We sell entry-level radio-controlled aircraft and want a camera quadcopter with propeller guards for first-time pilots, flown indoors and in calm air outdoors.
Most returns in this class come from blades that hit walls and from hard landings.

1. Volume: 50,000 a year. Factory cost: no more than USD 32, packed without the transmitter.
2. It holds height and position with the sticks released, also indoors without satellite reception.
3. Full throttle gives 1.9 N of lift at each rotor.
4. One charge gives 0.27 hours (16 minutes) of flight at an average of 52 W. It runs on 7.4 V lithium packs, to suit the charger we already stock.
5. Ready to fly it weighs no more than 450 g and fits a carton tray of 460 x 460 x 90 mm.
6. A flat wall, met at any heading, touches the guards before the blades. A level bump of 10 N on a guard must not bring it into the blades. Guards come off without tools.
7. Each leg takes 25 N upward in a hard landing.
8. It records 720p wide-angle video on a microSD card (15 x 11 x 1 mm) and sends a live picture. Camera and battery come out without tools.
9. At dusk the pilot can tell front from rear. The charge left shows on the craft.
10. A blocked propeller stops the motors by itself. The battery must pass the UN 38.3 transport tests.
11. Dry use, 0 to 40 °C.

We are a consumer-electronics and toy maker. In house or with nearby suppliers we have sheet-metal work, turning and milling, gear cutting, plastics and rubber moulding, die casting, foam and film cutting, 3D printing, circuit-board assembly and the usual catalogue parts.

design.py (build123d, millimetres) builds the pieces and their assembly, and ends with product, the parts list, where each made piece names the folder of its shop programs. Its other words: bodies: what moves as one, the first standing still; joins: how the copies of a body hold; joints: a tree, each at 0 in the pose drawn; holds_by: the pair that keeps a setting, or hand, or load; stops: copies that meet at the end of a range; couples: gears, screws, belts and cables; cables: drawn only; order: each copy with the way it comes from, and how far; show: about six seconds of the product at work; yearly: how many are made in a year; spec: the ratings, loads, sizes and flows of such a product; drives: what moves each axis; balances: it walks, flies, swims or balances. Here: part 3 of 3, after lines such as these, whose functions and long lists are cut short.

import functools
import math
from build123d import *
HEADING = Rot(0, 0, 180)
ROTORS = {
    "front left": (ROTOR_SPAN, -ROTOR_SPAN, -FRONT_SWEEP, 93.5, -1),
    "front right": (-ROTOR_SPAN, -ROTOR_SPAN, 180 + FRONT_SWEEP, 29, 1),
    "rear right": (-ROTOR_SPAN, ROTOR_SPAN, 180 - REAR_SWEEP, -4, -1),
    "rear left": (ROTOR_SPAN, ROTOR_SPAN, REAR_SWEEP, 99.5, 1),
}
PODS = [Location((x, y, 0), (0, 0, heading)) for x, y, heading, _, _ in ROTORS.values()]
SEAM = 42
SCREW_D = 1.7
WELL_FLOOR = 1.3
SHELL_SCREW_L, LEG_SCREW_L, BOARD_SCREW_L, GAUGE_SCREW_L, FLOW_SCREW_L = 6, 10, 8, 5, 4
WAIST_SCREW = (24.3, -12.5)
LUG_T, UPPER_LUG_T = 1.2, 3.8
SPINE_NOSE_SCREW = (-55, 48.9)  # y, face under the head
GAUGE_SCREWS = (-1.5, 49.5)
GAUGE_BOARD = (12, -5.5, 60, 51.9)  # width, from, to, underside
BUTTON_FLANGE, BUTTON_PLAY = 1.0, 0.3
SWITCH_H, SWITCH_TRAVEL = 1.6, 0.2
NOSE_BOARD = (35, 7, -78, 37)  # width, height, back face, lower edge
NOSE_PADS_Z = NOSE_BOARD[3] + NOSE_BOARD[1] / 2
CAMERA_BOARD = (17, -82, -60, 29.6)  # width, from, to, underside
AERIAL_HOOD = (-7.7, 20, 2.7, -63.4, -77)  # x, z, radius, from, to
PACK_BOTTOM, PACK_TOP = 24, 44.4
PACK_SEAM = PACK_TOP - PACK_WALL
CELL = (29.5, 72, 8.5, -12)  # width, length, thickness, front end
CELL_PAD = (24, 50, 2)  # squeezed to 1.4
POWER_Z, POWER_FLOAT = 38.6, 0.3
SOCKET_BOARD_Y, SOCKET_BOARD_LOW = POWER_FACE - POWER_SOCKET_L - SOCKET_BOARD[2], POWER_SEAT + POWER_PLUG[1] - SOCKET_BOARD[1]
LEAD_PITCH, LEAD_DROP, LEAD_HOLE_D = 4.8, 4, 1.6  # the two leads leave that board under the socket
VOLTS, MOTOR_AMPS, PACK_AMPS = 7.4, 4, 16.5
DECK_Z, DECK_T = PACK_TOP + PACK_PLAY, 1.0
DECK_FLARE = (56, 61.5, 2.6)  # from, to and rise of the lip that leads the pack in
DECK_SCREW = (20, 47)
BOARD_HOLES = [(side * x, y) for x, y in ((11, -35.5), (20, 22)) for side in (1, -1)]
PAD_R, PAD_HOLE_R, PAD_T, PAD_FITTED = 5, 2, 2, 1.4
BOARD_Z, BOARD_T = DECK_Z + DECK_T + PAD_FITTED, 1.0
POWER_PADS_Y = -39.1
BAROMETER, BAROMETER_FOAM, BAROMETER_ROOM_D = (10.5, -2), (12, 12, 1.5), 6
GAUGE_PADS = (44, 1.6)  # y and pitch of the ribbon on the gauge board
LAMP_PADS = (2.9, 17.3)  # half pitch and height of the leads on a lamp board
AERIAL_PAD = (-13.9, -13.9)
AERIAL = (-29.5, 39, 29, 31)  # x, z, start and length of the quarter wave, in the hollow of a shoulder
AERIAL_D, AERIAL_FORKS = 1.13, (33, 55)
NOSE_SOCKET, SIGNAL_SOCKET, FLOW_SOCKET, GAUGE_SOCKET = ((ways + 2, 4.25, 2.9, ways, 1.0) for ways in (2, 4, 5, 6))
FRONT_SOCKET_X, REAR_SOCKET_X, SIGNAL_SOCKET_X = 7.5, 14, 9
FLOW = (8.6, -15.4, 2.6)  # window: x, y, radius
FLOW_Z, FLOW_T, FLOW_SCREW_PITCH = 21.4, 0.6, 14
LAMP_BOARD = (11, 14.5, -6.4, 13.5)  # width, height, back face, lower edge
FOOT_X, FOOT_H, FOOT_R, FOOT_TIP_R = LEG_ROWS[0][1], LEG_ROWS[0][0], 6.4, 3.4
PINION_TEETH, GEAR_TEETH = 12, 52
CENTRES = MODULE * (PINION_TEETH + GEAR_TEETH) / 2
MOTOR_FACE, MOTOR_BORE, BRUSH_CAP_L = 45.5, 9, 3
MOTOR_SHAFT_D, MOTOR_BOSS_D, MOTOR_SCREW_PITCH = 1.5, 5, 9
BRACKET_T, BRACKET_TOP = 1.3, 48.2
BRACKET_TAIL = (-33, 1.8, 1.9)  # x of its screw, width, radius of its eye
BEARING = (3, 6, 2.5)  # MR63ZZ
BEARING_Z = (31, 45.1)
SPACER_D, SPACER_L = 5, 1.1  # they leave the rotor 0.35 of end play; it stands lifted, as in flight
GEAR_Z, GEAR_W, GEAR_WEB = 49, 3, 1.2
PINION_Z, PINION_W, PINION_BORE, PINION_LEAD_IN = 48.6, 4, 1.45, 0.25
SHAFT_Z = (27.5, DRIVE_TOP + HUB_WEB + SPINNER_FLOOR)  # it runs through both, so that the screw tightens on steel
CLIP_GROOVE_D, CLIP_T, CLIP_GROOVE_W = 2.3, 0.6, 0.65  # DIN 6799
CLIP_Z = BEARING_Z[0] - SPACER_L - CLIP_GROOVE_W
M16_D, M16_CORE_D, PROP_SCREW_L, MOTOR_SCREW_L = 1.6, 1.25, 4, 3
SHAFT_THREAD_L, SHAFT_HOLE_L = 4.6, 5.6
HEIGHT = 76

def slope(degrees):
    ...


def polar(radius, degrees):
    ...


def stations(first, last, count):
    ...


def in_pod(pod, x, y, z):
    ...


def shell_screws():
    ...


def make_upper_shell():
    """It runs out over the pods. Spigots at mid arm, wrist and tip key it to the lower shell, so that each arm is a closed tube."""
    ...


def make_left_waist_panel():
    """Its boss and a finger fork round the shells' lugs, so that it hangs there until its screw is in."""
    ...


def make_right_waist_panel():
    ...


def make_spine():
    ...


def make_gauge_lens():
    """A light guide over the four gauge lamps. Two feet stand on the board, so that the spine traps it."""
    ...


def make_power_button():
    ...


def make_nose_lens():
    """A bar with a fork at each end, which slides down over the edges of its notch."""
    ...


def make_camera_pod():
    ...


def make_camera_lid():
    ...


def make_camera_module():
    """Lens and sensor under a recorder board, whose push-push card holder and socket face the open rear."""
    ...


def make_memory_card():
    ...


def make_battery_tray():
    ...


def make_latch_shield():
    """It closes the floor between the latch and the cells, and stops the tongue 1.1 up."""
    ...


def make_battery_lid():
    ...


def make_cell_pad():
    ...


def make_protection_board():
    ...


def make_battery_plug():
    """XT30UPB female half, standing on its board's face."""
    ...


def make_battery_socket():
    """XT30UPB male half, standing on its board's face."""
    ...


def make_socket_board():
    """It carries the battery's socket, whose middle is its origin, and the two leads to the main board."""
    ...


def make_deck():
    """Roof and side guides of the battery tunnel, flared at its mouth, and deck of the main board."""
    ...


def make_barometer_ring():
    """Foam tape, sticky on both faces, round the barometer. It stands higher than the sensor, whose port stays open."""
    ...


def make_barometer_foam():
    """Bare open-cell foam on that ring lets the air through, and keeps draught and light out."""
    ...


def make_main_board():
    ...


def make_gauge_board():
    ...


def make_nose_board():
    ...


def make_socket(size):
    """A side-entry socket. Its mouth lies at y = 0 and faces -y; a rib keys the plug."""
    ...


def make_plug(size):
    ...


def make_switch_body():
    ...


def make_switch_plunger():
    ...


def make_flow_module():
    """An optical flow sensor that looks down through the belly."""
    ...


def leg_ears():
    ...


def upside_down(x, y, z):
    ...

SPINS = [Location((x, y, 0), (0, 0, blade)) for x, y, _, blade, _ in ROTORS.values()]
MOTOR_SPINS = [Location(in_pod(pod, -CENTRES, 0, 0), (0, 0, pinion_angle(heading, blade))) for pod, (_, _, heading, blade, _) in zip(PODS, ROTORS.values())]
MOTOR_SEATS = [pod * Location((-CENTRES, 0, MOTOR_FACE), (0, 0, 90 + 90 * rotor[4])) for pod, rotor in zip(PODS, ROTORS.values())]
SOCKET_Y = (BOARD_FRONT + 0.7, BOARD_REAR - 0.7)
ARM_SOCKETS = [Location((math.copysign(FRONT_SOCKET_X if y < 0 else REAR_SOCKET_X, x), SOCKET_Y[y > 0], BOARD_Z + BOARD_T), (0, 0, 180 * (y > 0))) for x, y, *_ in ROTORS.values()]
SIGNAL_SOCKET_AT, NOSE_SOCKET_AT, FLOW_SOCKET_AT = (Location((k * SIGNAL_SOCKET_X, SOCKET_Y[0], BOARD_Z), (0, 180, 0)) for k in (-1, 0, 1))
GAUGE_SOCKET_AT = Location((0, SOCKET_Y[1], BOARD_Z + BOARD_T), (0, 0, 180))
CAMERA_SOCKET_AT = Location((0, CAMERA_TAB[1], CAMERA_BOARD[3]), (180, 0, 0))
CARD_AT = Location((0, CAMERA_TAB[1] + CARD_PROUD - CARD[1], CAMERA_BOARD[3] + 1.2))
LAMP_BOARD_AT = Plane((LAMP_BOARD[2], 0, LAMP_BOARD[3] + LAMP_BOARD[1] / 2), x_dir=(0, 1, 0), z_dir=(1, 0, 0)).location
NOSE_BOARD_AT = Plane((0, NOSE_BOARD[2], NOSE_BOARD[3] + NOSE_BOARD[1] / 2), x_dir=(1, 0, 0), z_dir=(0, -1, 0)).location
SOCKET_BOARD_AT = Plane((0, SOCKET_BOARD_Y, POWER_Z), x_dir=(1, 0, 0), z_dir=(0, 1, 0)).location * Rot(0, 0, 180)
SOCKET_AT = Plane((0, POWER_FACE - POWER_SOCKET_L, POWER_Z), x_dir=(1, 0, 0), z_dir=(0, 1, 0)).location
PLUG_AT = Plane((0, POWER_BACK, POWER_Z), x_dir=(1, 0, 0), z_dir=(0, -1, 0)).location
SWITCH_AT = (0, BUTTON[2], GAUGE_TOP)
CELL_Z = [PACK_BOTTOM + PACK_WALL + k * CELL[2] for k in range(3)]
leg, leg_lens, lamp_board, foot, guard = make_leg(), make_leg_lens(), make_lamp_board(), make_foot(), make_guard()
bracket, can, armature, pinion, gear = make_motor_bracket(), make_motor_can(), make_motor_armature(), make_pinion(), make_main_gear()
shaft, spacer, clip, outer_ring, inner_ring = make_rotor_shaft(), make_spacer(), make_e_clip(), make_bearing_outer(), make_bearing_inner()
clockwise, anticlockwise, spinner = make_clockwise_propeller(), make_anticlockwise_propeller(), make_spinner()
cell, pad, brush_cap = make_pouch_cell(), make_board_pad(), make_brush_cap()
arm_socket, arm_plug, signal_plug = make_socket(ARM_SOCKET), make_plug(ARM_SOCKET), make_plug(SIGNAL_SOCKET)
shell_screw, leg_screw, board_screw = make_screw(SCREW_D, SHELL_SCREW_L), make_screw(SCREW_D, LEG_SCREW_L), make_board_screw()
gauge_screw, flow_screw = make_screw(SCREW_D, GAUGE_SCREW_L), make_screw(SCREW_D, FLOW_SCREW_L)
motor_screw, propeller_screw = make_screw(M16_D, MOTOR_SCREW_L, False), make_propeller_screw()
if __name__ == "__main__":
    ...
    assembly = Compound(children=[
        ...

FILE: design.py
        Location() * make_upper_shell(),  # Upper shell-1
        Location() * make_left_waist_panel(),  # Left waist panel-1
        Location() * make_right_waist_panel(),  # Right waist panel-1
        Location() * make_spine(),  # Spine-1
        Location() * make_gauge_lens(),  # Gauge lens-1
        Location() * make_power_button(),  # Power button-1
        Location() * make_nose_lens(),  # Nose lens-1
        Location() * make_deck(),  # Deck-1
        Location((0, 0, BOARD_Z)) * make_main_board(),  # Main board-1
        *[Location((x, y, BOARD_Z - (PAD_T + PAD_FITTED) / 2)) * pad for x, y in BOARD_HOLES],  # Board pad
        Location((*BAROMETER, BOARD_Z + BOARD_T)) * make_barometer_ring(),  # Barometer ring-1
        Location((*BAROMETER, BOARD_Z + BOARD_T + BAROMETER_FOAM[2])) * make_barometer_foam(),  # Barometer foam-1
        Location((0, 0, GAUGE_BOARD[3])) * make_gauge_board(),  # Gauge board-1
        Location(SWITCH_AT) * make_switch_body(),  # Switch body-1
        Location(SWITCH_AT) * make_switch_plunger(),  # Switch plunger-1
        NOSE_BOARD_AT * make_nose_board(),  # Nose board-1
        Location((*FLOW[:2], FLOW_Z)) * make_flow_module(),  # Flow module-1
        *[at * arm_socket for at in ARM_SOCKETS],  # Arm socket
        *[at * arm_plug for at in ARM_SOCKETS],  # Arm plug
        SIGNAL_SOCKET_AT * make_socket(SIGNAL_SOCKET),  # Signal socket-1
        *[at * signal_plug for at in (SIGNAL_SOCKET_AT, CAMERA_SOCKET_AT)],  # Signal plug
        NOSE_SOCKET_AT * make_socket(NOSE_SOCKET),  # Nose socket-1
        NOSE_SOCKET_AT * make_plug(NOSE_SOCKET),  # Nose plug-1
        FLOW_SOCKET_AT * make_socket(FLOW_SOCKET),  # Flow socket-1
        FLOW_SOCKET_AT * make_plug(FLOW_SOCKET),  # Flow plug-1
        GAUGE_SOCKET_AT * make_socket(GAUGE_SOCKET),  # Gauge socket-1
        GAUGE_SOCKET_AT * make_plug(GAUGE_SOCKET),  # Gauge plug-1

        Location() * make_camera_pod(),  # Camera pod-1
        Location() * make_camera_lid(),  # Camera lid-1
        Location() * make_camera_module(),  # Camera module-1
        CARD_AT * make_memory_card(),  # Memory card-1
        Location() * make_battery_tray(),  # Battery tray-1
        Location((0, 0, PACK_BOTTOM)) * make_latch_shield(),  # Latch shield-1
        Location() * make_battery_lid(),  # Battery lid-1
        *[Location((0, CELL[3], z)) * cell for z in CELL_Z[:2]],  # Pouch cell
        Location((0, CELL[3] + CELL[1] / 2, (CELL_Z[2] + PACK_SEAM - CELL_PAD[2]) / 2)) * make_cell_pad(),  # Cell pad-1
        Location() * make_protection_board(),  # Protection board-1
        PLUG_AT * make_battery_plug(),  # Battery plug-1
        SOCKET_AT * make_battery_socket(),  # Battery socket-1
        SOCKET_BOARD_AT * make_socket_board(),  # Socket board-1
        *[pod * leg for pod in PODS],  # Leg
        *[pod * leg_lens for pod in PODS],  # Leg lens
        *[pod * LAMP_BOARD_AT * lamp_board for pod in PODS[:2]],  # Blue lamp board
        *[pod * LAMP_BOARD_AT * lamp_board for pod in PODS[2:]],  # Green lamp board
        *[pod * Pos(FOOT_X, 0, 0) * foot for pod in PODS],  # Foot
        *[pod * guard for pod in PODS],  # Guard
        *[pod * bracket for pod in PODS],  # Motor bracket
        *[at * can for at in MOTOR_SEATS],  # Motor
        *[at * brush_cap for at in MOTOR_SEATS],  # Brush cap
        *[at * Pos(0, 0, MOTOR_FACE) * armature for at in MOTOR_SPINS],  # Armature
        *[at * Pos(0, 0, PINION_Z) * pinion for at in MOTOR_SPINS],  # Pinion
        *[pod * Pos(0, 0, z) * outer_ring for z in BEARING_Z for pod in PODS],  # Bearing outer ring
        *[at * Pos(0, 0, z) * inner_ring for z in BEARING_Z for at in SPINS],  # Bearing inner ring
        *[at * Pos(0, 0, z) * spacer for z in (BEARING_Z[0] - SPACER_L, BEARING_Z[1] + BEARING[2]) for at in SPINS],  # Spacer
        *[at * Pos(0, 0, SHAFT_Z[0]) * shaft for at in SPINS],  # Rotor shaft
        *[pod * Pos(0, 0, CLIP_Z + CLIP_GROOVE_W - CLIP_T) * Rot(0, 0, 180) * clip for pod in PODS],  # E-clip
        *[at * Pos(0, 0, GEAR_Z) * gear for at in SPINS],  # Main gear
        *[at * clockwise for at in SPINS[::2]],  # Clockwise propeller
        *[at * anticlockwise for at in SPINS[1::2]],  # Anticlockwise propeller
        *[at * spinner for at in SPINS],  # Spinner
        *[at * Pos(0, 0, SHAFT_Z[1]) * propeller_screw for at in SPINS],  # Propeller screw
        *[pod * Pos(side * MOTOR_SCREW_PITCH / 2 - CENTRES, 0, MOTOR_FACE + BRACKET_T) * motor_screw for pod in PODS for side in (1, -1)],  # Motor screw
        *[upside_down(x, y, meet - WELL_FLOOR) * shell_screw for x, y, meet, _ in shell_screws()],  # Shell screw
        *[upside_down(side * WAIST_SCREW[0], WAIST_SCREW[1], SEAM - LUG_T - 1.2) * shell_screw for side in (1, -1)],  # Shell screw
        *[Location((side * DECK_SCREW[0], DECK_SCREW[1], DECK_Z + DECK_T)) * shell_screw for side in (1, -1)],  # Shell screw
        *[pod * Pos(BRACKET_TAIL[0], 0, BRACKET_TOP) * shell_screw for pod in PODS],  # Shell screw
        *[pod * upside_down(*ear) * leg_screw for pod in PODS for ear in leg_ears()],  # Leg screw
        *[Location((x, y, BOARD_Z + BOARD_T)) * board_screw for x, y in BOARD_HOLES],  # Board screw
        *[upside_down(0, y, z) * gauge_screw for y, z in (*((y, GAUGE_BOARD[3]) for y in GAUGE_SCREWS), SPINE_NOSE_SCREW)],  # Gauge screw
        *[Location((FLOW[0], FLOW[1] + side * FLOW_SCREW_PITCH / 2, FLOW_Z + FLOW_T)) * flow_screw for side in (1, -1)],  # Flow screw
    ])
    assembly.location = HEADING


def placed(point):
    """A point or a direction of the body's frame, as the craft stands."""
    return [round(v, 3) for v in (HEADING * Pos(*point)).position]


def lead(diameter, finish, points):
    """A wire along straight runs, with a bend of three diameters' radius or more at each corner."""
    spots = [Vector(p) for p in points]
    stop = lambda p, way: ["frame", placed(p), placed(way.normalized())]
    through = [stop(spots[0], spots[1] - spots[0])]
    for a, b, c in zip(spots, spots[1:], spots[2:]):
        come, go = (b - a).normalized(), (c - b).normalized()
        reach = max(3.05 * diameter * slope(come.get_angle(go) / 2), min(2.5, 0.3 * (b - a).length, 0.3 * (c - b).length))
        through += [stop(b - come * reach, come), stop(b + go * reach, go)]
    return {"d": diameter, "finish": finish, "through": [*through, stop(spots[-1], spots[-1] - spots[-2])]}


def arm_leads(pod, socket):
    """Two motor wires and two lamp wires, from their terminals up the leg's duct and along the arm to their plug."""
    rear = pod.position.Y > 0
    for pin, start, lane, spread, diameter, finish in ((-3, LAMP_BOARD[2], -LAMP_PADS[0], -5.2, 0.7, "white pvc"), (-1, -CENTRES - 4.35, -1.6, -3.9, 1.2, "black pvc"), (1, 4.05 - CENTRES, 1.6, 3.9, 1.2, "red pvc"), (3, LAMP_BOARD[2], LAMP_PADS[0], 5.2, 0.7, "green pvc" if rear else "blue pvc")):
        duct = math.copysign(min(abs(lane), 2.65), lane)
        run = [(start, lane, LAMP_PADS[1]), (-24.8, duct, LAMP_PADS[1]), (-24.8, duct, 48.3), (BRACKET_TAIL[0], duct + math.copysign(1.3, lane), 47.6), (-50, spread, 45.8), (-66, spread, 44.3), (-84, lane, 44.3)]
        turn = in_pod(socket, pin, -(6 if rear else 9) + pin * math.copysign(0.5, -pod.position.X * pod.position.Y), 1)
        yield lead(diameter, finish, [*(in_pod(pod, *p) for p in run), turn, in_pod(socket, pin, -2, 1)])


def gauge_lead(k):
    """One of six wires to the gauge board. Their fold on the deck lets the canopy lift 30 mm while they are plugged in."""
    y, pitch = GAUGE_PADS
    plug, low, fold = BOARD_Z + BOARD_T + SIGNAL_SOCKET[2] / 2, DECK_Z + DECK_T + 0.35, DECK_FLARE[0] - 0.5
    run = [(y, low), (fold, low), (fold, low + 3.7), (y, low + 3.7), (y, GAUGE_BOARD[3])]
    return lead(0.6, "grey pvc", [(k, SOCKET_Y[1] + 2, plug), (k, SOCKET_Y[1] + 5, plug), *((k * pitch, *p) for p in run)])


def copies(piece, *numbers):
    return [f"{piece}-{n}" for n in numbers]


def put(names, way, travel):
    return {"put": [names] if isinstance(names, str) else names, "from": placed(way), "travel": travel}


UP, DOWN, AHEAD, BEHIND = (0, 0, 1), (0, 0, -1), (0, -1, 0), (0, 1, 0)
FOUR = (1, 2, 3, 4)
PROPELLERS = ["Clockwise propeller-1", "Anticlockwise propeller-1", "Clockwise propeller-2", "Anticlockwise propeller-2"]
LAMP_BOARDS = ["Blue lamp board-1", "Blue lamp board-2", "Green lamp board-1", "Green lamp board-2"]
UNDER_SOCKETS, UNDER_PLUGS = ([f"{name} {half}-1" for name in ("Signal", "Nose", "Flow")] for half in ("socket", "plug"))
SHELL_SCREWS = len(shell_screws())
SIGNAL_Y, SIGNAL_Z = SOCKET_Y[0] - 2, BOARD_Z - SIGNAL_SOCKET[2] / 2
WHITE, BLACK, MILKY = "white plastic", "black plastic", "#dfe8f5 plastic"
MOTOR_NAME = f"brushed DC motor 050, {VOLTS} V, 42000 rpm, {MOTOR_AMPS} A peak, 0.53 ohm, knurled shaft, suppression capacitors built in"
BEARING_NAME = "ball bearing MR63ZZ 3 x 6 x 2.5"
SWITCH_NAME = "tactile switch 3 x 2.5 x 1.6, surface mount, 1.5 N"


def made(folder, material, finish, **more):
    return {"folder": folder, "material": material, "finish": finish, **more}


def bought(name, material, finish, grams, **more):
    return {"bought": name, "material": material, "finish": finish, "grams": grams, **more}


def drive_steps(n):
    """A tube anvil backs the upper inner ring through the empty lower seat while the shaft goes in.
    The lower bearing follows under a sleeve that bears on both its rings, with the shaft's top on the anvil."""
    return [
        {"group": f"rotor {n}", "steps": [{"put": [f"Main gear-{n}"]}, put(f"Rotor shaft-{n}", UP, 40), put(f"Spacer-{n + 4}", DOWN, 25)]},
        {"group": f"drive {n}", "steps": [
            {"put": [f"Motor bracket-{n}"]},
            put([f"Bearing outer ring-{n + 4}", f"Bearing inner ring-{n + 4}"], UP, 8),
            put([f"Motor-{n}", f"Brush cap-{n}", f"Armature-{n}"], DOWN, 30),
            put(copies("Motor screw", 2 * n - 1, 2 * n), UP, 12),
            put(f"Pinion-{n}", UP, 8),
            put(f"@rotor {n}", UP, 30),
            put([f"Bearing outer ring-{n}", f"Bearing inner ring-{n}"], DOWN, 8),
            put(f"Spacer-{n}", DOWN, 8),
            put(f"E-clip-{n}", (*polar(1, PODS[n - 1].orientation.Z), 0), 8)]},
        put(f"@drive {n}", UP, 40),
        put(f"Shell screw-{SHELL_SCREWS + 4 + n}", UP, 12),
        put(copies("Leg screw", 3 * n - 2, 3 * n - 1), DOWN, 45)]


def leg_steps(n):
    """The leg goes on first. Lamp board and drive, which share a plug, then go in from above with their leads free."""
    return [
        {"group": f"leg {n}", "steps": [{"put": [f"Leg-{n}"]}, put(f"Foot-{n}", DOWN, 8), put(f"Leg lens-{n}", UP, 35)]},
        put(f"@leg {n}", DOWN, 10),
        put(f"Leg screw-{3 * n}", DOWN, 45),
        put(LAMP_BOARDS[n - 1], UP, 38)]


product = {
    "name": "Camera quadcopter with propeller guards",
    "yearly": 50000,
    "pieces": {
        "Lower shell": made("lower_shell", "ABS", WHITE),
        "Upper shell": made("upper_shell", "ABS", WHITE),
        "Left waist panel": made("left_waist_panel", "ABS", "#4a4c50 plastic"),
        "Right waist panel": made("right_waist_panel", "ABS", "#4a4c50 plastic"),
        "Spine": made("spine", "ABS", "#1b1b1e plastic"),
        "Gauge lens": made("gauge_lens", "PC", "#e0201c plastic"),
        "Power button": made("power_button", "ABS", "#1b1b1e plastic"),
        "Nose lens": made("nose_lens", "PC", MILKY),
        "Deck": made("deck", "ABS V0", WHITE),
        "Camera pod": made("camera_pod", "ABS", WHITE),
        "Camera lid": made("camera_lid", "ABS", WHITE),
        "Battery tray": made("battery_tray", "ABS V0", WHITE),
        "Battery lid": made("battery_lid", "ABS V0", WHITE),
        "Latch shield": made("latch_shield", "ABS V0", WHITE),
        "Leg": made("leg", "ABS", WHITE),
        "Leg lens": made("leg_lens", "PC", MILKY),
        "Foot": made("foot", "TPE", "black rubber"),
        "Guard": made("guard", "PP", BLACK),
        "Motor bracket": made("motor_bracket", "PA6-GF30", WHITE),
        "Pinion": made("pinion", "brass C360", "brass"),
        "Main gear": made("main_gear", "acetal (POM)", WHITE),
        "Rotor shaft": made("rotor_shaft", "stainless steel 303", "stainless steel", threads=[{"male": False, "d": M16_D, "pitch": 0.35, "from": [0, 0, SHAFT_Z[1] - SHAFT_Z[0]], "to": [0, 0, SHAFT_Z[1] - SHAFT_Z[0] - SHAFT_THREAD_L]}]),
        "Spacer": made("spacer", "acetal (POM)", WHITE),
        "Clockwise propeller": made("clockwise_propeller", "PA6", "#efebe8 plastic"),
        "Anticlockwise propeller": made("anticlockwise_propeller", "PA6", "#efebe8 plastic"),
        "Spinner": made("spinner", "ABS", WHITE),
        "Board pad": made("board_pad", "foam", "black foam"),
        "Barometer ring": made("barometer_ring", "foam", "black foam"),
        "Barometer foam": made("barometer_foam", "foam", "black foam"),
        "Cell pad": made("cell_pad", "foam", "black foam"),
        "Main board": made("main_board", "FR4", "green plastic"),
        "Socket board": made("socket_board", "FR4", "green plastic"),
        "Gauge board": made("gauge_board", "FR4", "green plastic"),
        "Nose board": made("nose_board", "FR4", WHITE),
        "Blue lamp board": made("blue_lamp_board", "FR4", WHITE),
        "Green lamp board": made("green_lamp_board", "FR4", WHITE),
        "Motor": bought(MOTOR_NAME, "steel", "zinc steel", 11.8, threads=[{"male": False, "d": M16_D, "pitch": 0.35, "from": [side * MOTOR_SCREW_PITCH / 2, 0, 0], "to": [side * MOTOR_SCREW_PITCH / 2, 0, -2.5]} for side in (1, -1)]),
        "Brush cap": bought(MOTOR_NAME, "nylon, brass, carbon", BLACK, 0.7),
        "Armature": bought(MOTOR_NAME, "steel", "copper", 4.5),
        "Bearing outer ring": bought(BEARING_NAME, "bearing steel", "steel", 0.17),
        "Bearing inner ring": bought(BEARING_NAME, "bearing steel", "steel", 0.09),
        "Pouch cell": bought("lithium polymer pouch cell 8.5 x 29.5 x 72, 3.7 V, 2000 mAh, 20C", "foil pouch, lithium polymer", "silver foil", 42),
        "Protection board": bought("2S lithium protection and balancing board, 20 A continuous, with thermistor", "circuit board", "green plastic", 2.3),
        "Battery plug": bought("XT30UPB connector, female, board mount, 30 A peak", "nylon, brass", "yellow plastic", 1.1),
        "Battery socket": bought("XT30UPB connector, male, board mount, 30 A peak", "nylon, brass", "yellow plastic", 0.9),
        "Camera module": bought("720p camera module, 140 degree lens, push-push microSD holder, Wi-Fi, 5 to 9 V, 1.5 W", "circuit board, glass", BLACK, 5),
        "Memory card": bought("microSD card", "plastic", BLACK, 0.25),
        "Flow module": bought("optical flow sensor module, serial, 3.3 V, 0.1 W", "circuit board, glass", BLACK, 0.8),
        "Switch body": bought(SWITCH_NAME, "plastic, steel", "steel", 0.02),
        "Switch plunger": bought(SWITCH_NAME, "plastic", BLACK, 0.01),
        "Arm socket": bought("wire-to-board socket, 2 mm pitch, 4 ways, 5.5 A", "nylon, brass", BLACK, 0.25),
        "Arm plug": bought("keyed crimp plug, 2 mm pitch, 4 ways, 5.5 A", "nylon, brass", BLACK, 0.2),
        "Signal socket": bought("wire-to-board socket JST SH, 4 ways, 1 A", "nylon, brass", "#f0e8d0 plastic", 0.1),
        "Signal plug": bought("keyed crimp plug JST SH, 4 ways, 1 A", "nylon, brass", WHITE, 0.07),
        "Nose socket": bought("wire-to-board socket JST SH, 2 ways, 1 A", "nylon, brass", "#f0e8d0 plastic", 0.07),
        "Nose plug": bought("keyed crimp plug JST SH, 2 ways, 1 A", "nylon, brass", WHITE, 0.04),
        "Flow socket": bought("wire-to-board socket JST SH, 5 ways, 1 A", "nylon, brass", "#f0e8d0 plastic", 0.12),
        "Flow plug": bought("keyed crimp plug JST SH, 5 ways, 1 A", "nylon, brass", WHITE, 0.08),
        "Gauge socket": bought("wire-to-board socket JST SH, 6 ways, 1 A", "nylon, brass", "#f0e8d0 plastic", 0.13),
        "Gauge plug": bought("keyed crimp plug JST SH, 6 ways, 1 A", "nylon, brass", WHITE, 0.1),
        "E-clip": {"bought": f"DIN6799 {CLIP_GROOVE_D}"},
        # The propeller's screw tightens on the shaft's end, and a dry nylon patch locks it again after each change. The gear's flats carry the torque.
        "Propeller screw": bought(f"flanged screw M{M16_D} x {PROP_SCREW_L} with nylon locking patch", "steel", "zinc steel", 0.15, threads=[{"male": True, "d": M16_D, "pitch": 0.35, "from": [0, 0, 0], "to": [0, 0, -PROP_SCREW_L]}]),
        "Board screw": bought(f"flanged self-tapping screw {SCREW_D} x {BOARD_SCREW_L}", "steel", "blackened steel", 0.2, threads=[{"male": True, "d": SCREW_D, "pitch": -0.64, "from": [0, 0, 0], "to": [0, 0, -BOARD_SCREW_L]}]),
        "Motor screw": {"bought": f"ISO7045 M1.6x{MOTOR_SCREW_L}"},
        **{f"{name} screw": {"bought": f"TAPPING {SCREW_D}x{length}", "finish": "blackened steel"} for name, length in (("Shell", SHELL_SCREW_L), ("Leg", LEG_SCREW_L), ("Gauge", GAUGE_SCREW_L), ("Flow", FLOW_SCREW_L))},
    },
    "bodies": {
        "frame": ["Lower shell-1"],
        **{f"{name} rotor": [PROPELLERS[n - 1], *(f"{piece}-{n}" for piece in ("Rotor shaft", "Main gear", "Spinner", "Propeller screw", "E-clip")), *copies("Spacer", n, n + 4), *copies("Bearing inner ring", n, n + 4)] for n, name in zip(FOUR, ROTORS)},
        **{f"{name} armature": [f"Armature-{n}", f"Pinion-{n}"] for n, name in zip(FOUR, ROTORS)},
        "button": ["Power button-1", "Switch plunger-1"],
    },
    "joins": [
        *([f"{a}-{n}", f"{b}-{n}", how] for n in FOUR for a, b, how in (("Pinion", "Armature", "press"), ("Main gear", "Rotor shaft", "press"), ("E-clip", "Rotor shaft", "snap"), ("Foot", "Leg", "snap"), ("Leg lens", "Leg", "glue"))),
        *([f"Bearing {ring} ring-{n + k}", f"{seat}-{n}", "press"] for ring, seat in (("outer", "Motor bracket"), ("inner", "Rotor shaft")) for n in FOUR for k in (0, 4)),
        *([f"Guard-{n}", "Lower shell-1", "snap"] for n in FOUR),
        *([socket, "Main board-1", "solder"] for socket in (*copies("Arm socket", *FOUR), *UNDER_SOCKETS, "Gauge socket-1")),
        *([f"Arm plug-{n}", f"Arm socket-{n}", "press"] for n in FOUR),
        *([plug, socket, "press"] for plug, socket in zip(UNDER_PLUGS, UNDER_SOCKETS)),
        ["Gauge plug-1", "Gauge socket-1", "press"],
        ["Signal plug-2", "Camera module-1", "press"],
        ["Memory card-1", "Camera module-1", "press"],
        ["Barometer ring-1", "Main board-1", "glue"],
        ["Barometer foam-1", "Barometer ring-1", "glue"],
        ["Pouch cell-1", "Battery tray-1", "glue"],
        ["Pouch cell-2", "Pouch cell-1", "glue"],
        ["Cell pad-1", "Pouch cell-2", "glue"],
        ["Switch body-1", "Gauge board-1", "solder"],
        ["Battery socket-1", "Socket board-1", "solder"],
        *([part, "Protection board-1", "solder"] for part in ("Pouch cell-1", "Pouch cell-2", "Battery plug-1")),
        # Solvent cement, in laps
        ["Camera lid-1", "Camera pod-1", "glue"],
        ["Battery lid-1", "Battery tray-1", "glue"],
        ["Latch shield-1", "Battery tray-1", "glue"],
        # The roof leaves the camera 0.2 of lift and the deck leaves the pack 0.3, so that their barbs keep 0.8 and 0.5 of their hold
        ["Camera pod-1", "Lower shell-1", "snap"],
        ["Battery tray-1", "Lower shell-1", "snap"],
    ],
    "joints": [
        *({"name": f"{name} rotor", "type": "hinge", "on": "frame", "moves": f"{name} rotor", "at": placed(in_pod(pod, 0, 0, BEARING_Z[1])), "axis": UP} for name, pod in zip(ROTORS, PODS)),
        *({"name": f"{name} motor", "type": "hinge", "on": "frame", "moves": f"{name} armature", "at": placed(in_pod(pod, -CENTRES, 0, MOTOR_FACE)), "axis": UP} for name, pod in zip(ROTORS, PODS)),
        {"name": "power button", "type": "slide", "on": "frame", "moves": "button", "at": placed(SWITCH_AT), "axis": DOWN, "range": [-BUTTON_PLAY, SWITCH_TRAVEL], "holds_by": ["Switch plunger-1", "Switch body-1"]},
    ],
    "stops": [{"joint": "power button", "at": SWITCH_TRAVEL, "between": ["Switch plunger-1", "Switch body-1"]}, {"joint": "power button", "at": -BUTTON_PLAY, "between": ["Power button-1", "Upper shell-1"]}],
    "couples": [{"follows": f"{name} motor", "drive": f"{name} rotor", "ratio": -GEAR_TEETH / PINION_TEETH, "between": [f"Pinion-{n}", f"Main gear-{n}"]} for n, name in zip(FOUR, ROTORS)],
    # The motor gives 1.68 mN m an ampere above its 0.4 A of friction, and the gears pass 92% of that, 4.33 times.
    # A rotor hovers at 4600 rpm on 11.5 mN m and 2.1 A. The current limit of 4 A gives it 24 mN m, 6700 rpm and 1.9 N: twice the weight in all.
    # The downwash enters the slots over each motor, passes down the can and leaves by the leg's vents.
    "drives": [{"joint": f"{name} rotor", "by": [f"Motor-{n}", f"Armature-{n}"], "rated": 0.015, "peak": 0.024, "speed": 6700 * 6, "brake": False} for n, name in zip(FOUR, ROTORS)],
    "balances": True,
    # Rails: VBAT, 7.4 V from the 2S pack through its protection board, the XT30 pair, the socket board and two 18 AWG leads;
    #        5.6 A in hover and 16.5 A at most, under the pack's trip at 20 A.
    #        VSW, 0.3 A, from VBAT through the switch Q6, for the camera and the regulator.
    #        +3V3, 0.1 A, from the regulator U2 on the main board, for processor, gyro, barometer, radio, flow sensor and gauge.
    # Motors: VBAT, switched low by Q1 to Q4 with the flyback diodes D1 to D4; 22 AWG wires to ways 2 and 3 of each arm plug.
    #        Unchecked, a blocked motor would draw 14 A. The processor reads each one's shunt, R14 to R17, through the amplifiers U6 to U9 in every pulse and shortens the pulses
    #        to 4 A, at the start and in a climb too; half a second at that limit on under 60% of duty is a blocked rotor, and stops all four.
    # Leg lamps (ways 1 and 4 of each arm plug) and nose lamps (the 2-way nose plug): VBAT, switched by Q5, 30 AWG, under 20 mA each at 8.4 V.
    # Camera: VSW and two trigger lines between the two 4-way signal plugs. Flow sensor: +3V3, a serial pair and two grounds on the 5-way flow plug.
    # Gauge lamps and power button: six wires on the gauge plug. The button turns Q6 on, and the processor keeps it on through Q7;
    #        a second push resets the processor through D6, whatever its program does: its pins float, resistors pull the gates of Q1 to Q5 and Q7 low,
    #        and the motors stop. Its watchdog does the same. Pulling the pack cuts everything. There are no brakes or encoders.
    "cables": [
        *(wire for pod, socket in zip(PODS, ARM_SOCKETS) for wire in arm_leads(pod, socket)),
        *(lead(1.9, finish, [(x, SOCKET_BOARD_Y, POWER_Z - LEAD_DROP), (x, POWER_PADS_Y, POWER_Z - LEAD_DROP), (x, POWER_PADS_Y, BOARD_Z)]) for x, finish in ((-LEAD_PITCH / 2, "red pvc"), (LEAD_PITCH / 2, "black pvc"))),
        *(gauge_lead(k) for k in stations(-2.5, 2.5, 6)),
        *(lead(0.7, finish, [(side * NOSE_SOCKET[4] / 2, SIGNAL_Y, SIGNAL_Z), (side * NOSE_SOCKET[4] / 2, -58, SIGNAL_Z), (side * LAMP_PADS[0], -71, NOSE_PADS_Z), (side * LAMP_PADS[0], NOSE_BOARD[2], NOSE_PADS_Z)]) for side, finish in ((1, "red pvc"), (-1, "black pvc"))),
        lead(1.1, "black pvc", [in_pod(CAMERA_SOCKET_AT, 0, -2, SIGNAL_SOCKET[2] / 2), in_pod(CAMERA_SOCKET_AT, 0, -9, SIGNAL_SOCKET[2] / 2), (-SIGNAL_SOCKET_X, -42, 29), (-SIGNAL_SOCKET_X, -43, 38), (-SIGNAL_SOCKET_X, -58, 38), (-SIGNAL_SOCKET_X, -58, SIGNAL_Z), (-SIGNAL_SOCKET_X, SIGNAL_Y, SIGNAL_Z)]),
        lead(1.1, "grey pvc", [(7.9, FLOW[1] - FLOW_SCREW_PITCH / 2 - 2.5, FLOW_Z + FLOW_T / 2), (7.9, -43, FLOW_Z + FLOW_T / 2), (SIGNAL_SOCKET_X, -45, 38), (SIGNAL_SOCKET_X, -58, 38), (SIGNAL_SOCKET_X, -58, SIGNAL_Z), (SIGNAL_SOCKET_X, SIGNAL_Y, SIGNAL_Z)]),
        lead(0.9, "white pvc", [(-7, -72, CAMERA_BOARD[3]), (AERIAL_HOOD[0], -72, 19.3), (AERIAL_HOOD[0], -60, 19), (-5.5, -54, 16), (-1.5, -50.5, 14.5), (5, -53.5, 14)]),
        # The radio's coaxial lead; its last quarter wave is stripped of the braid, and lies in two forks clear of board and cells
        lead(AERIAL_D, "black pvc", [(*AERIAL_PAD, BOARD_Z + BOARD_T), (*AERIAL_PAD, BOARD_Z + 5), (AERIAL_PAD[0], 10, BOARD_Z + 5), (AERIAL[0], AERIAL[2] - 5, BOARD_Z + 2), (AERIAL[0], AERIAL[2] - 4, AERIAL[1]), (AERIAL[0], AERIAL[2] + AERIAL[3], AERIAL[1])]),
    ],
    "order": [
        {"put": ["Lower shell-1"]},
        put("Flow module-1", UP, 35),
        put(copies("Flow screw", 1, 2), UP, 35),
        {"group": "socket", "steps": [{"put": ["Socket board-1"]}, put("Battery socket-1", BEHIND, 5)]},
        put("@socket", UP, 16),
        put("Deck-1", UP, 20),
        put(copies("Shell screw", SHELL_SCREWS + 3, SHELL_SCREWS + 4), UP, 12),
        put(copies("Board pad", *FOUR), UP, 8),
        {"group": "main board", "steps": [{"put": ["Main board-1"]}, put([*copies("Arm socket", *FOUR), "Gauge socket-1", "Barometer ring-1"], UP, 6), put("Barometer foam-1", UP, 6), put(UNDER_SOCKETS, DOWN, 6)]},
        put("@main board", UP, 12),
        put(copies("Board screw", *FOUR), UP, 12),
        *(step for n in FOUR for step in (*leg_steps(n), *drive_steps(n))),
        {"group": "camera", "steps": [{"put": ["Camera pod-1"]}, {"put": ["Camera module-1"], "path": [placed((0, 3.2, 0)), [0, 0, 20]]}, put("Camera lid-1", UP, 8), put(["Memory card-1", "Signal plug-2"], BEHIND, 18)]},
        put("@camera", AHEAD, 45),
        put([*copies("Arm plug", 1, 2), *UNDER_PLUGS], AHEAD, 8),
        put([*copies("Arm plug", 3, 4), "Gauge plug-1"], BEHIND, 8),
        put(["Nose lens-1", "Nose board-1"], UP, 10),
        {"group": "gauge", "steps": [{"put": ["Gauge board-1"]}, put(["Switch body-1", "Switch plunger-1"], UP, 5)]},
        {"group": "canopy", "steps": [{"put": ["Upper shell-1"]}, put("Spine-1", UP, 10), put(["Gauge lens-1", "Power button-1"], DOWN, 22), put("@gauge", DOWN, 20), put(copies("Gauge screw", 1, 2, 3), DOWN, 20)]},
        put("@canopy", UP, 30),
        put(copies("Shell screw", *range(1, SHELL_SCREWS + 1)), DOWN, 50),
        put("Left waist panel-1", (1, 0, 0), 25),
        put(f"Shell screw-{SHELL_SCREWS + 1}", DOWN, 32),
        put("Right waist panel-1", (-1, 0, 0), 25),
        put(f"Shell screw-{SHELL_SCREWS + 2}", DOWN, 32),
        put(copies("Guard", *FOUR), UP, 22),
        put(PROPELLERS, UP, 10),
        put(copies("Spinner", *FOUR), UP, 6),
        put(copies("Propeller screw", *FOUR), UP, 18),
        {"group": "cells", "steps": [{"put": ["Protection board-1"]}, put("Battery plug-1", AHEAD, 8), put("Pouch cell-1", BEHIND, 8), put("Pouch cell-2", BEHIND, 80), put("Cell pad-1", UP, 5)]},
        {"group": "battery", "steps": [{"put": ["Battery tray-1"]}, put("Latch shield-1", UP, 22), put("@cells", UP, 22), put("Battery lid-1", UP, 10)]},
        put("@battery", BEHIND, 112),
    ],
    "show": [
        {"move": {"power button": SWITCH_TRAVEL}, "seconds": 0.3},
        {"move": {"power button": 0}, "light": True, "seconds": 0.3},
        {"move": {f"{name} rotor": 360 * rotor[4] for name, rotor in ROTORS.items()}, "seconds": 1.5, "steady": True},
        {"move": {f"{name} rotor": 3600 * rotor[4] for name, rotor in ROTORS.items()}, "seconds": 4, "steady": True},
    ],
    "spec": {
        "size": [420, 410, HEIGHT], "grams": 370, "volts": VOLTS, "watts": 52, "run_hours": 0.27,
        # Full thrust and torque at a rotor, and one leg's share of a hard landing
        "loads": [{"on": PROPELLERS[0], "newtons": 1.9, "way": UP}, {"joint": "front left rotor", "newton_metres": 0.024}, {"on": "Leg-1", "newtons": 25, "way": UP}],
    },
}
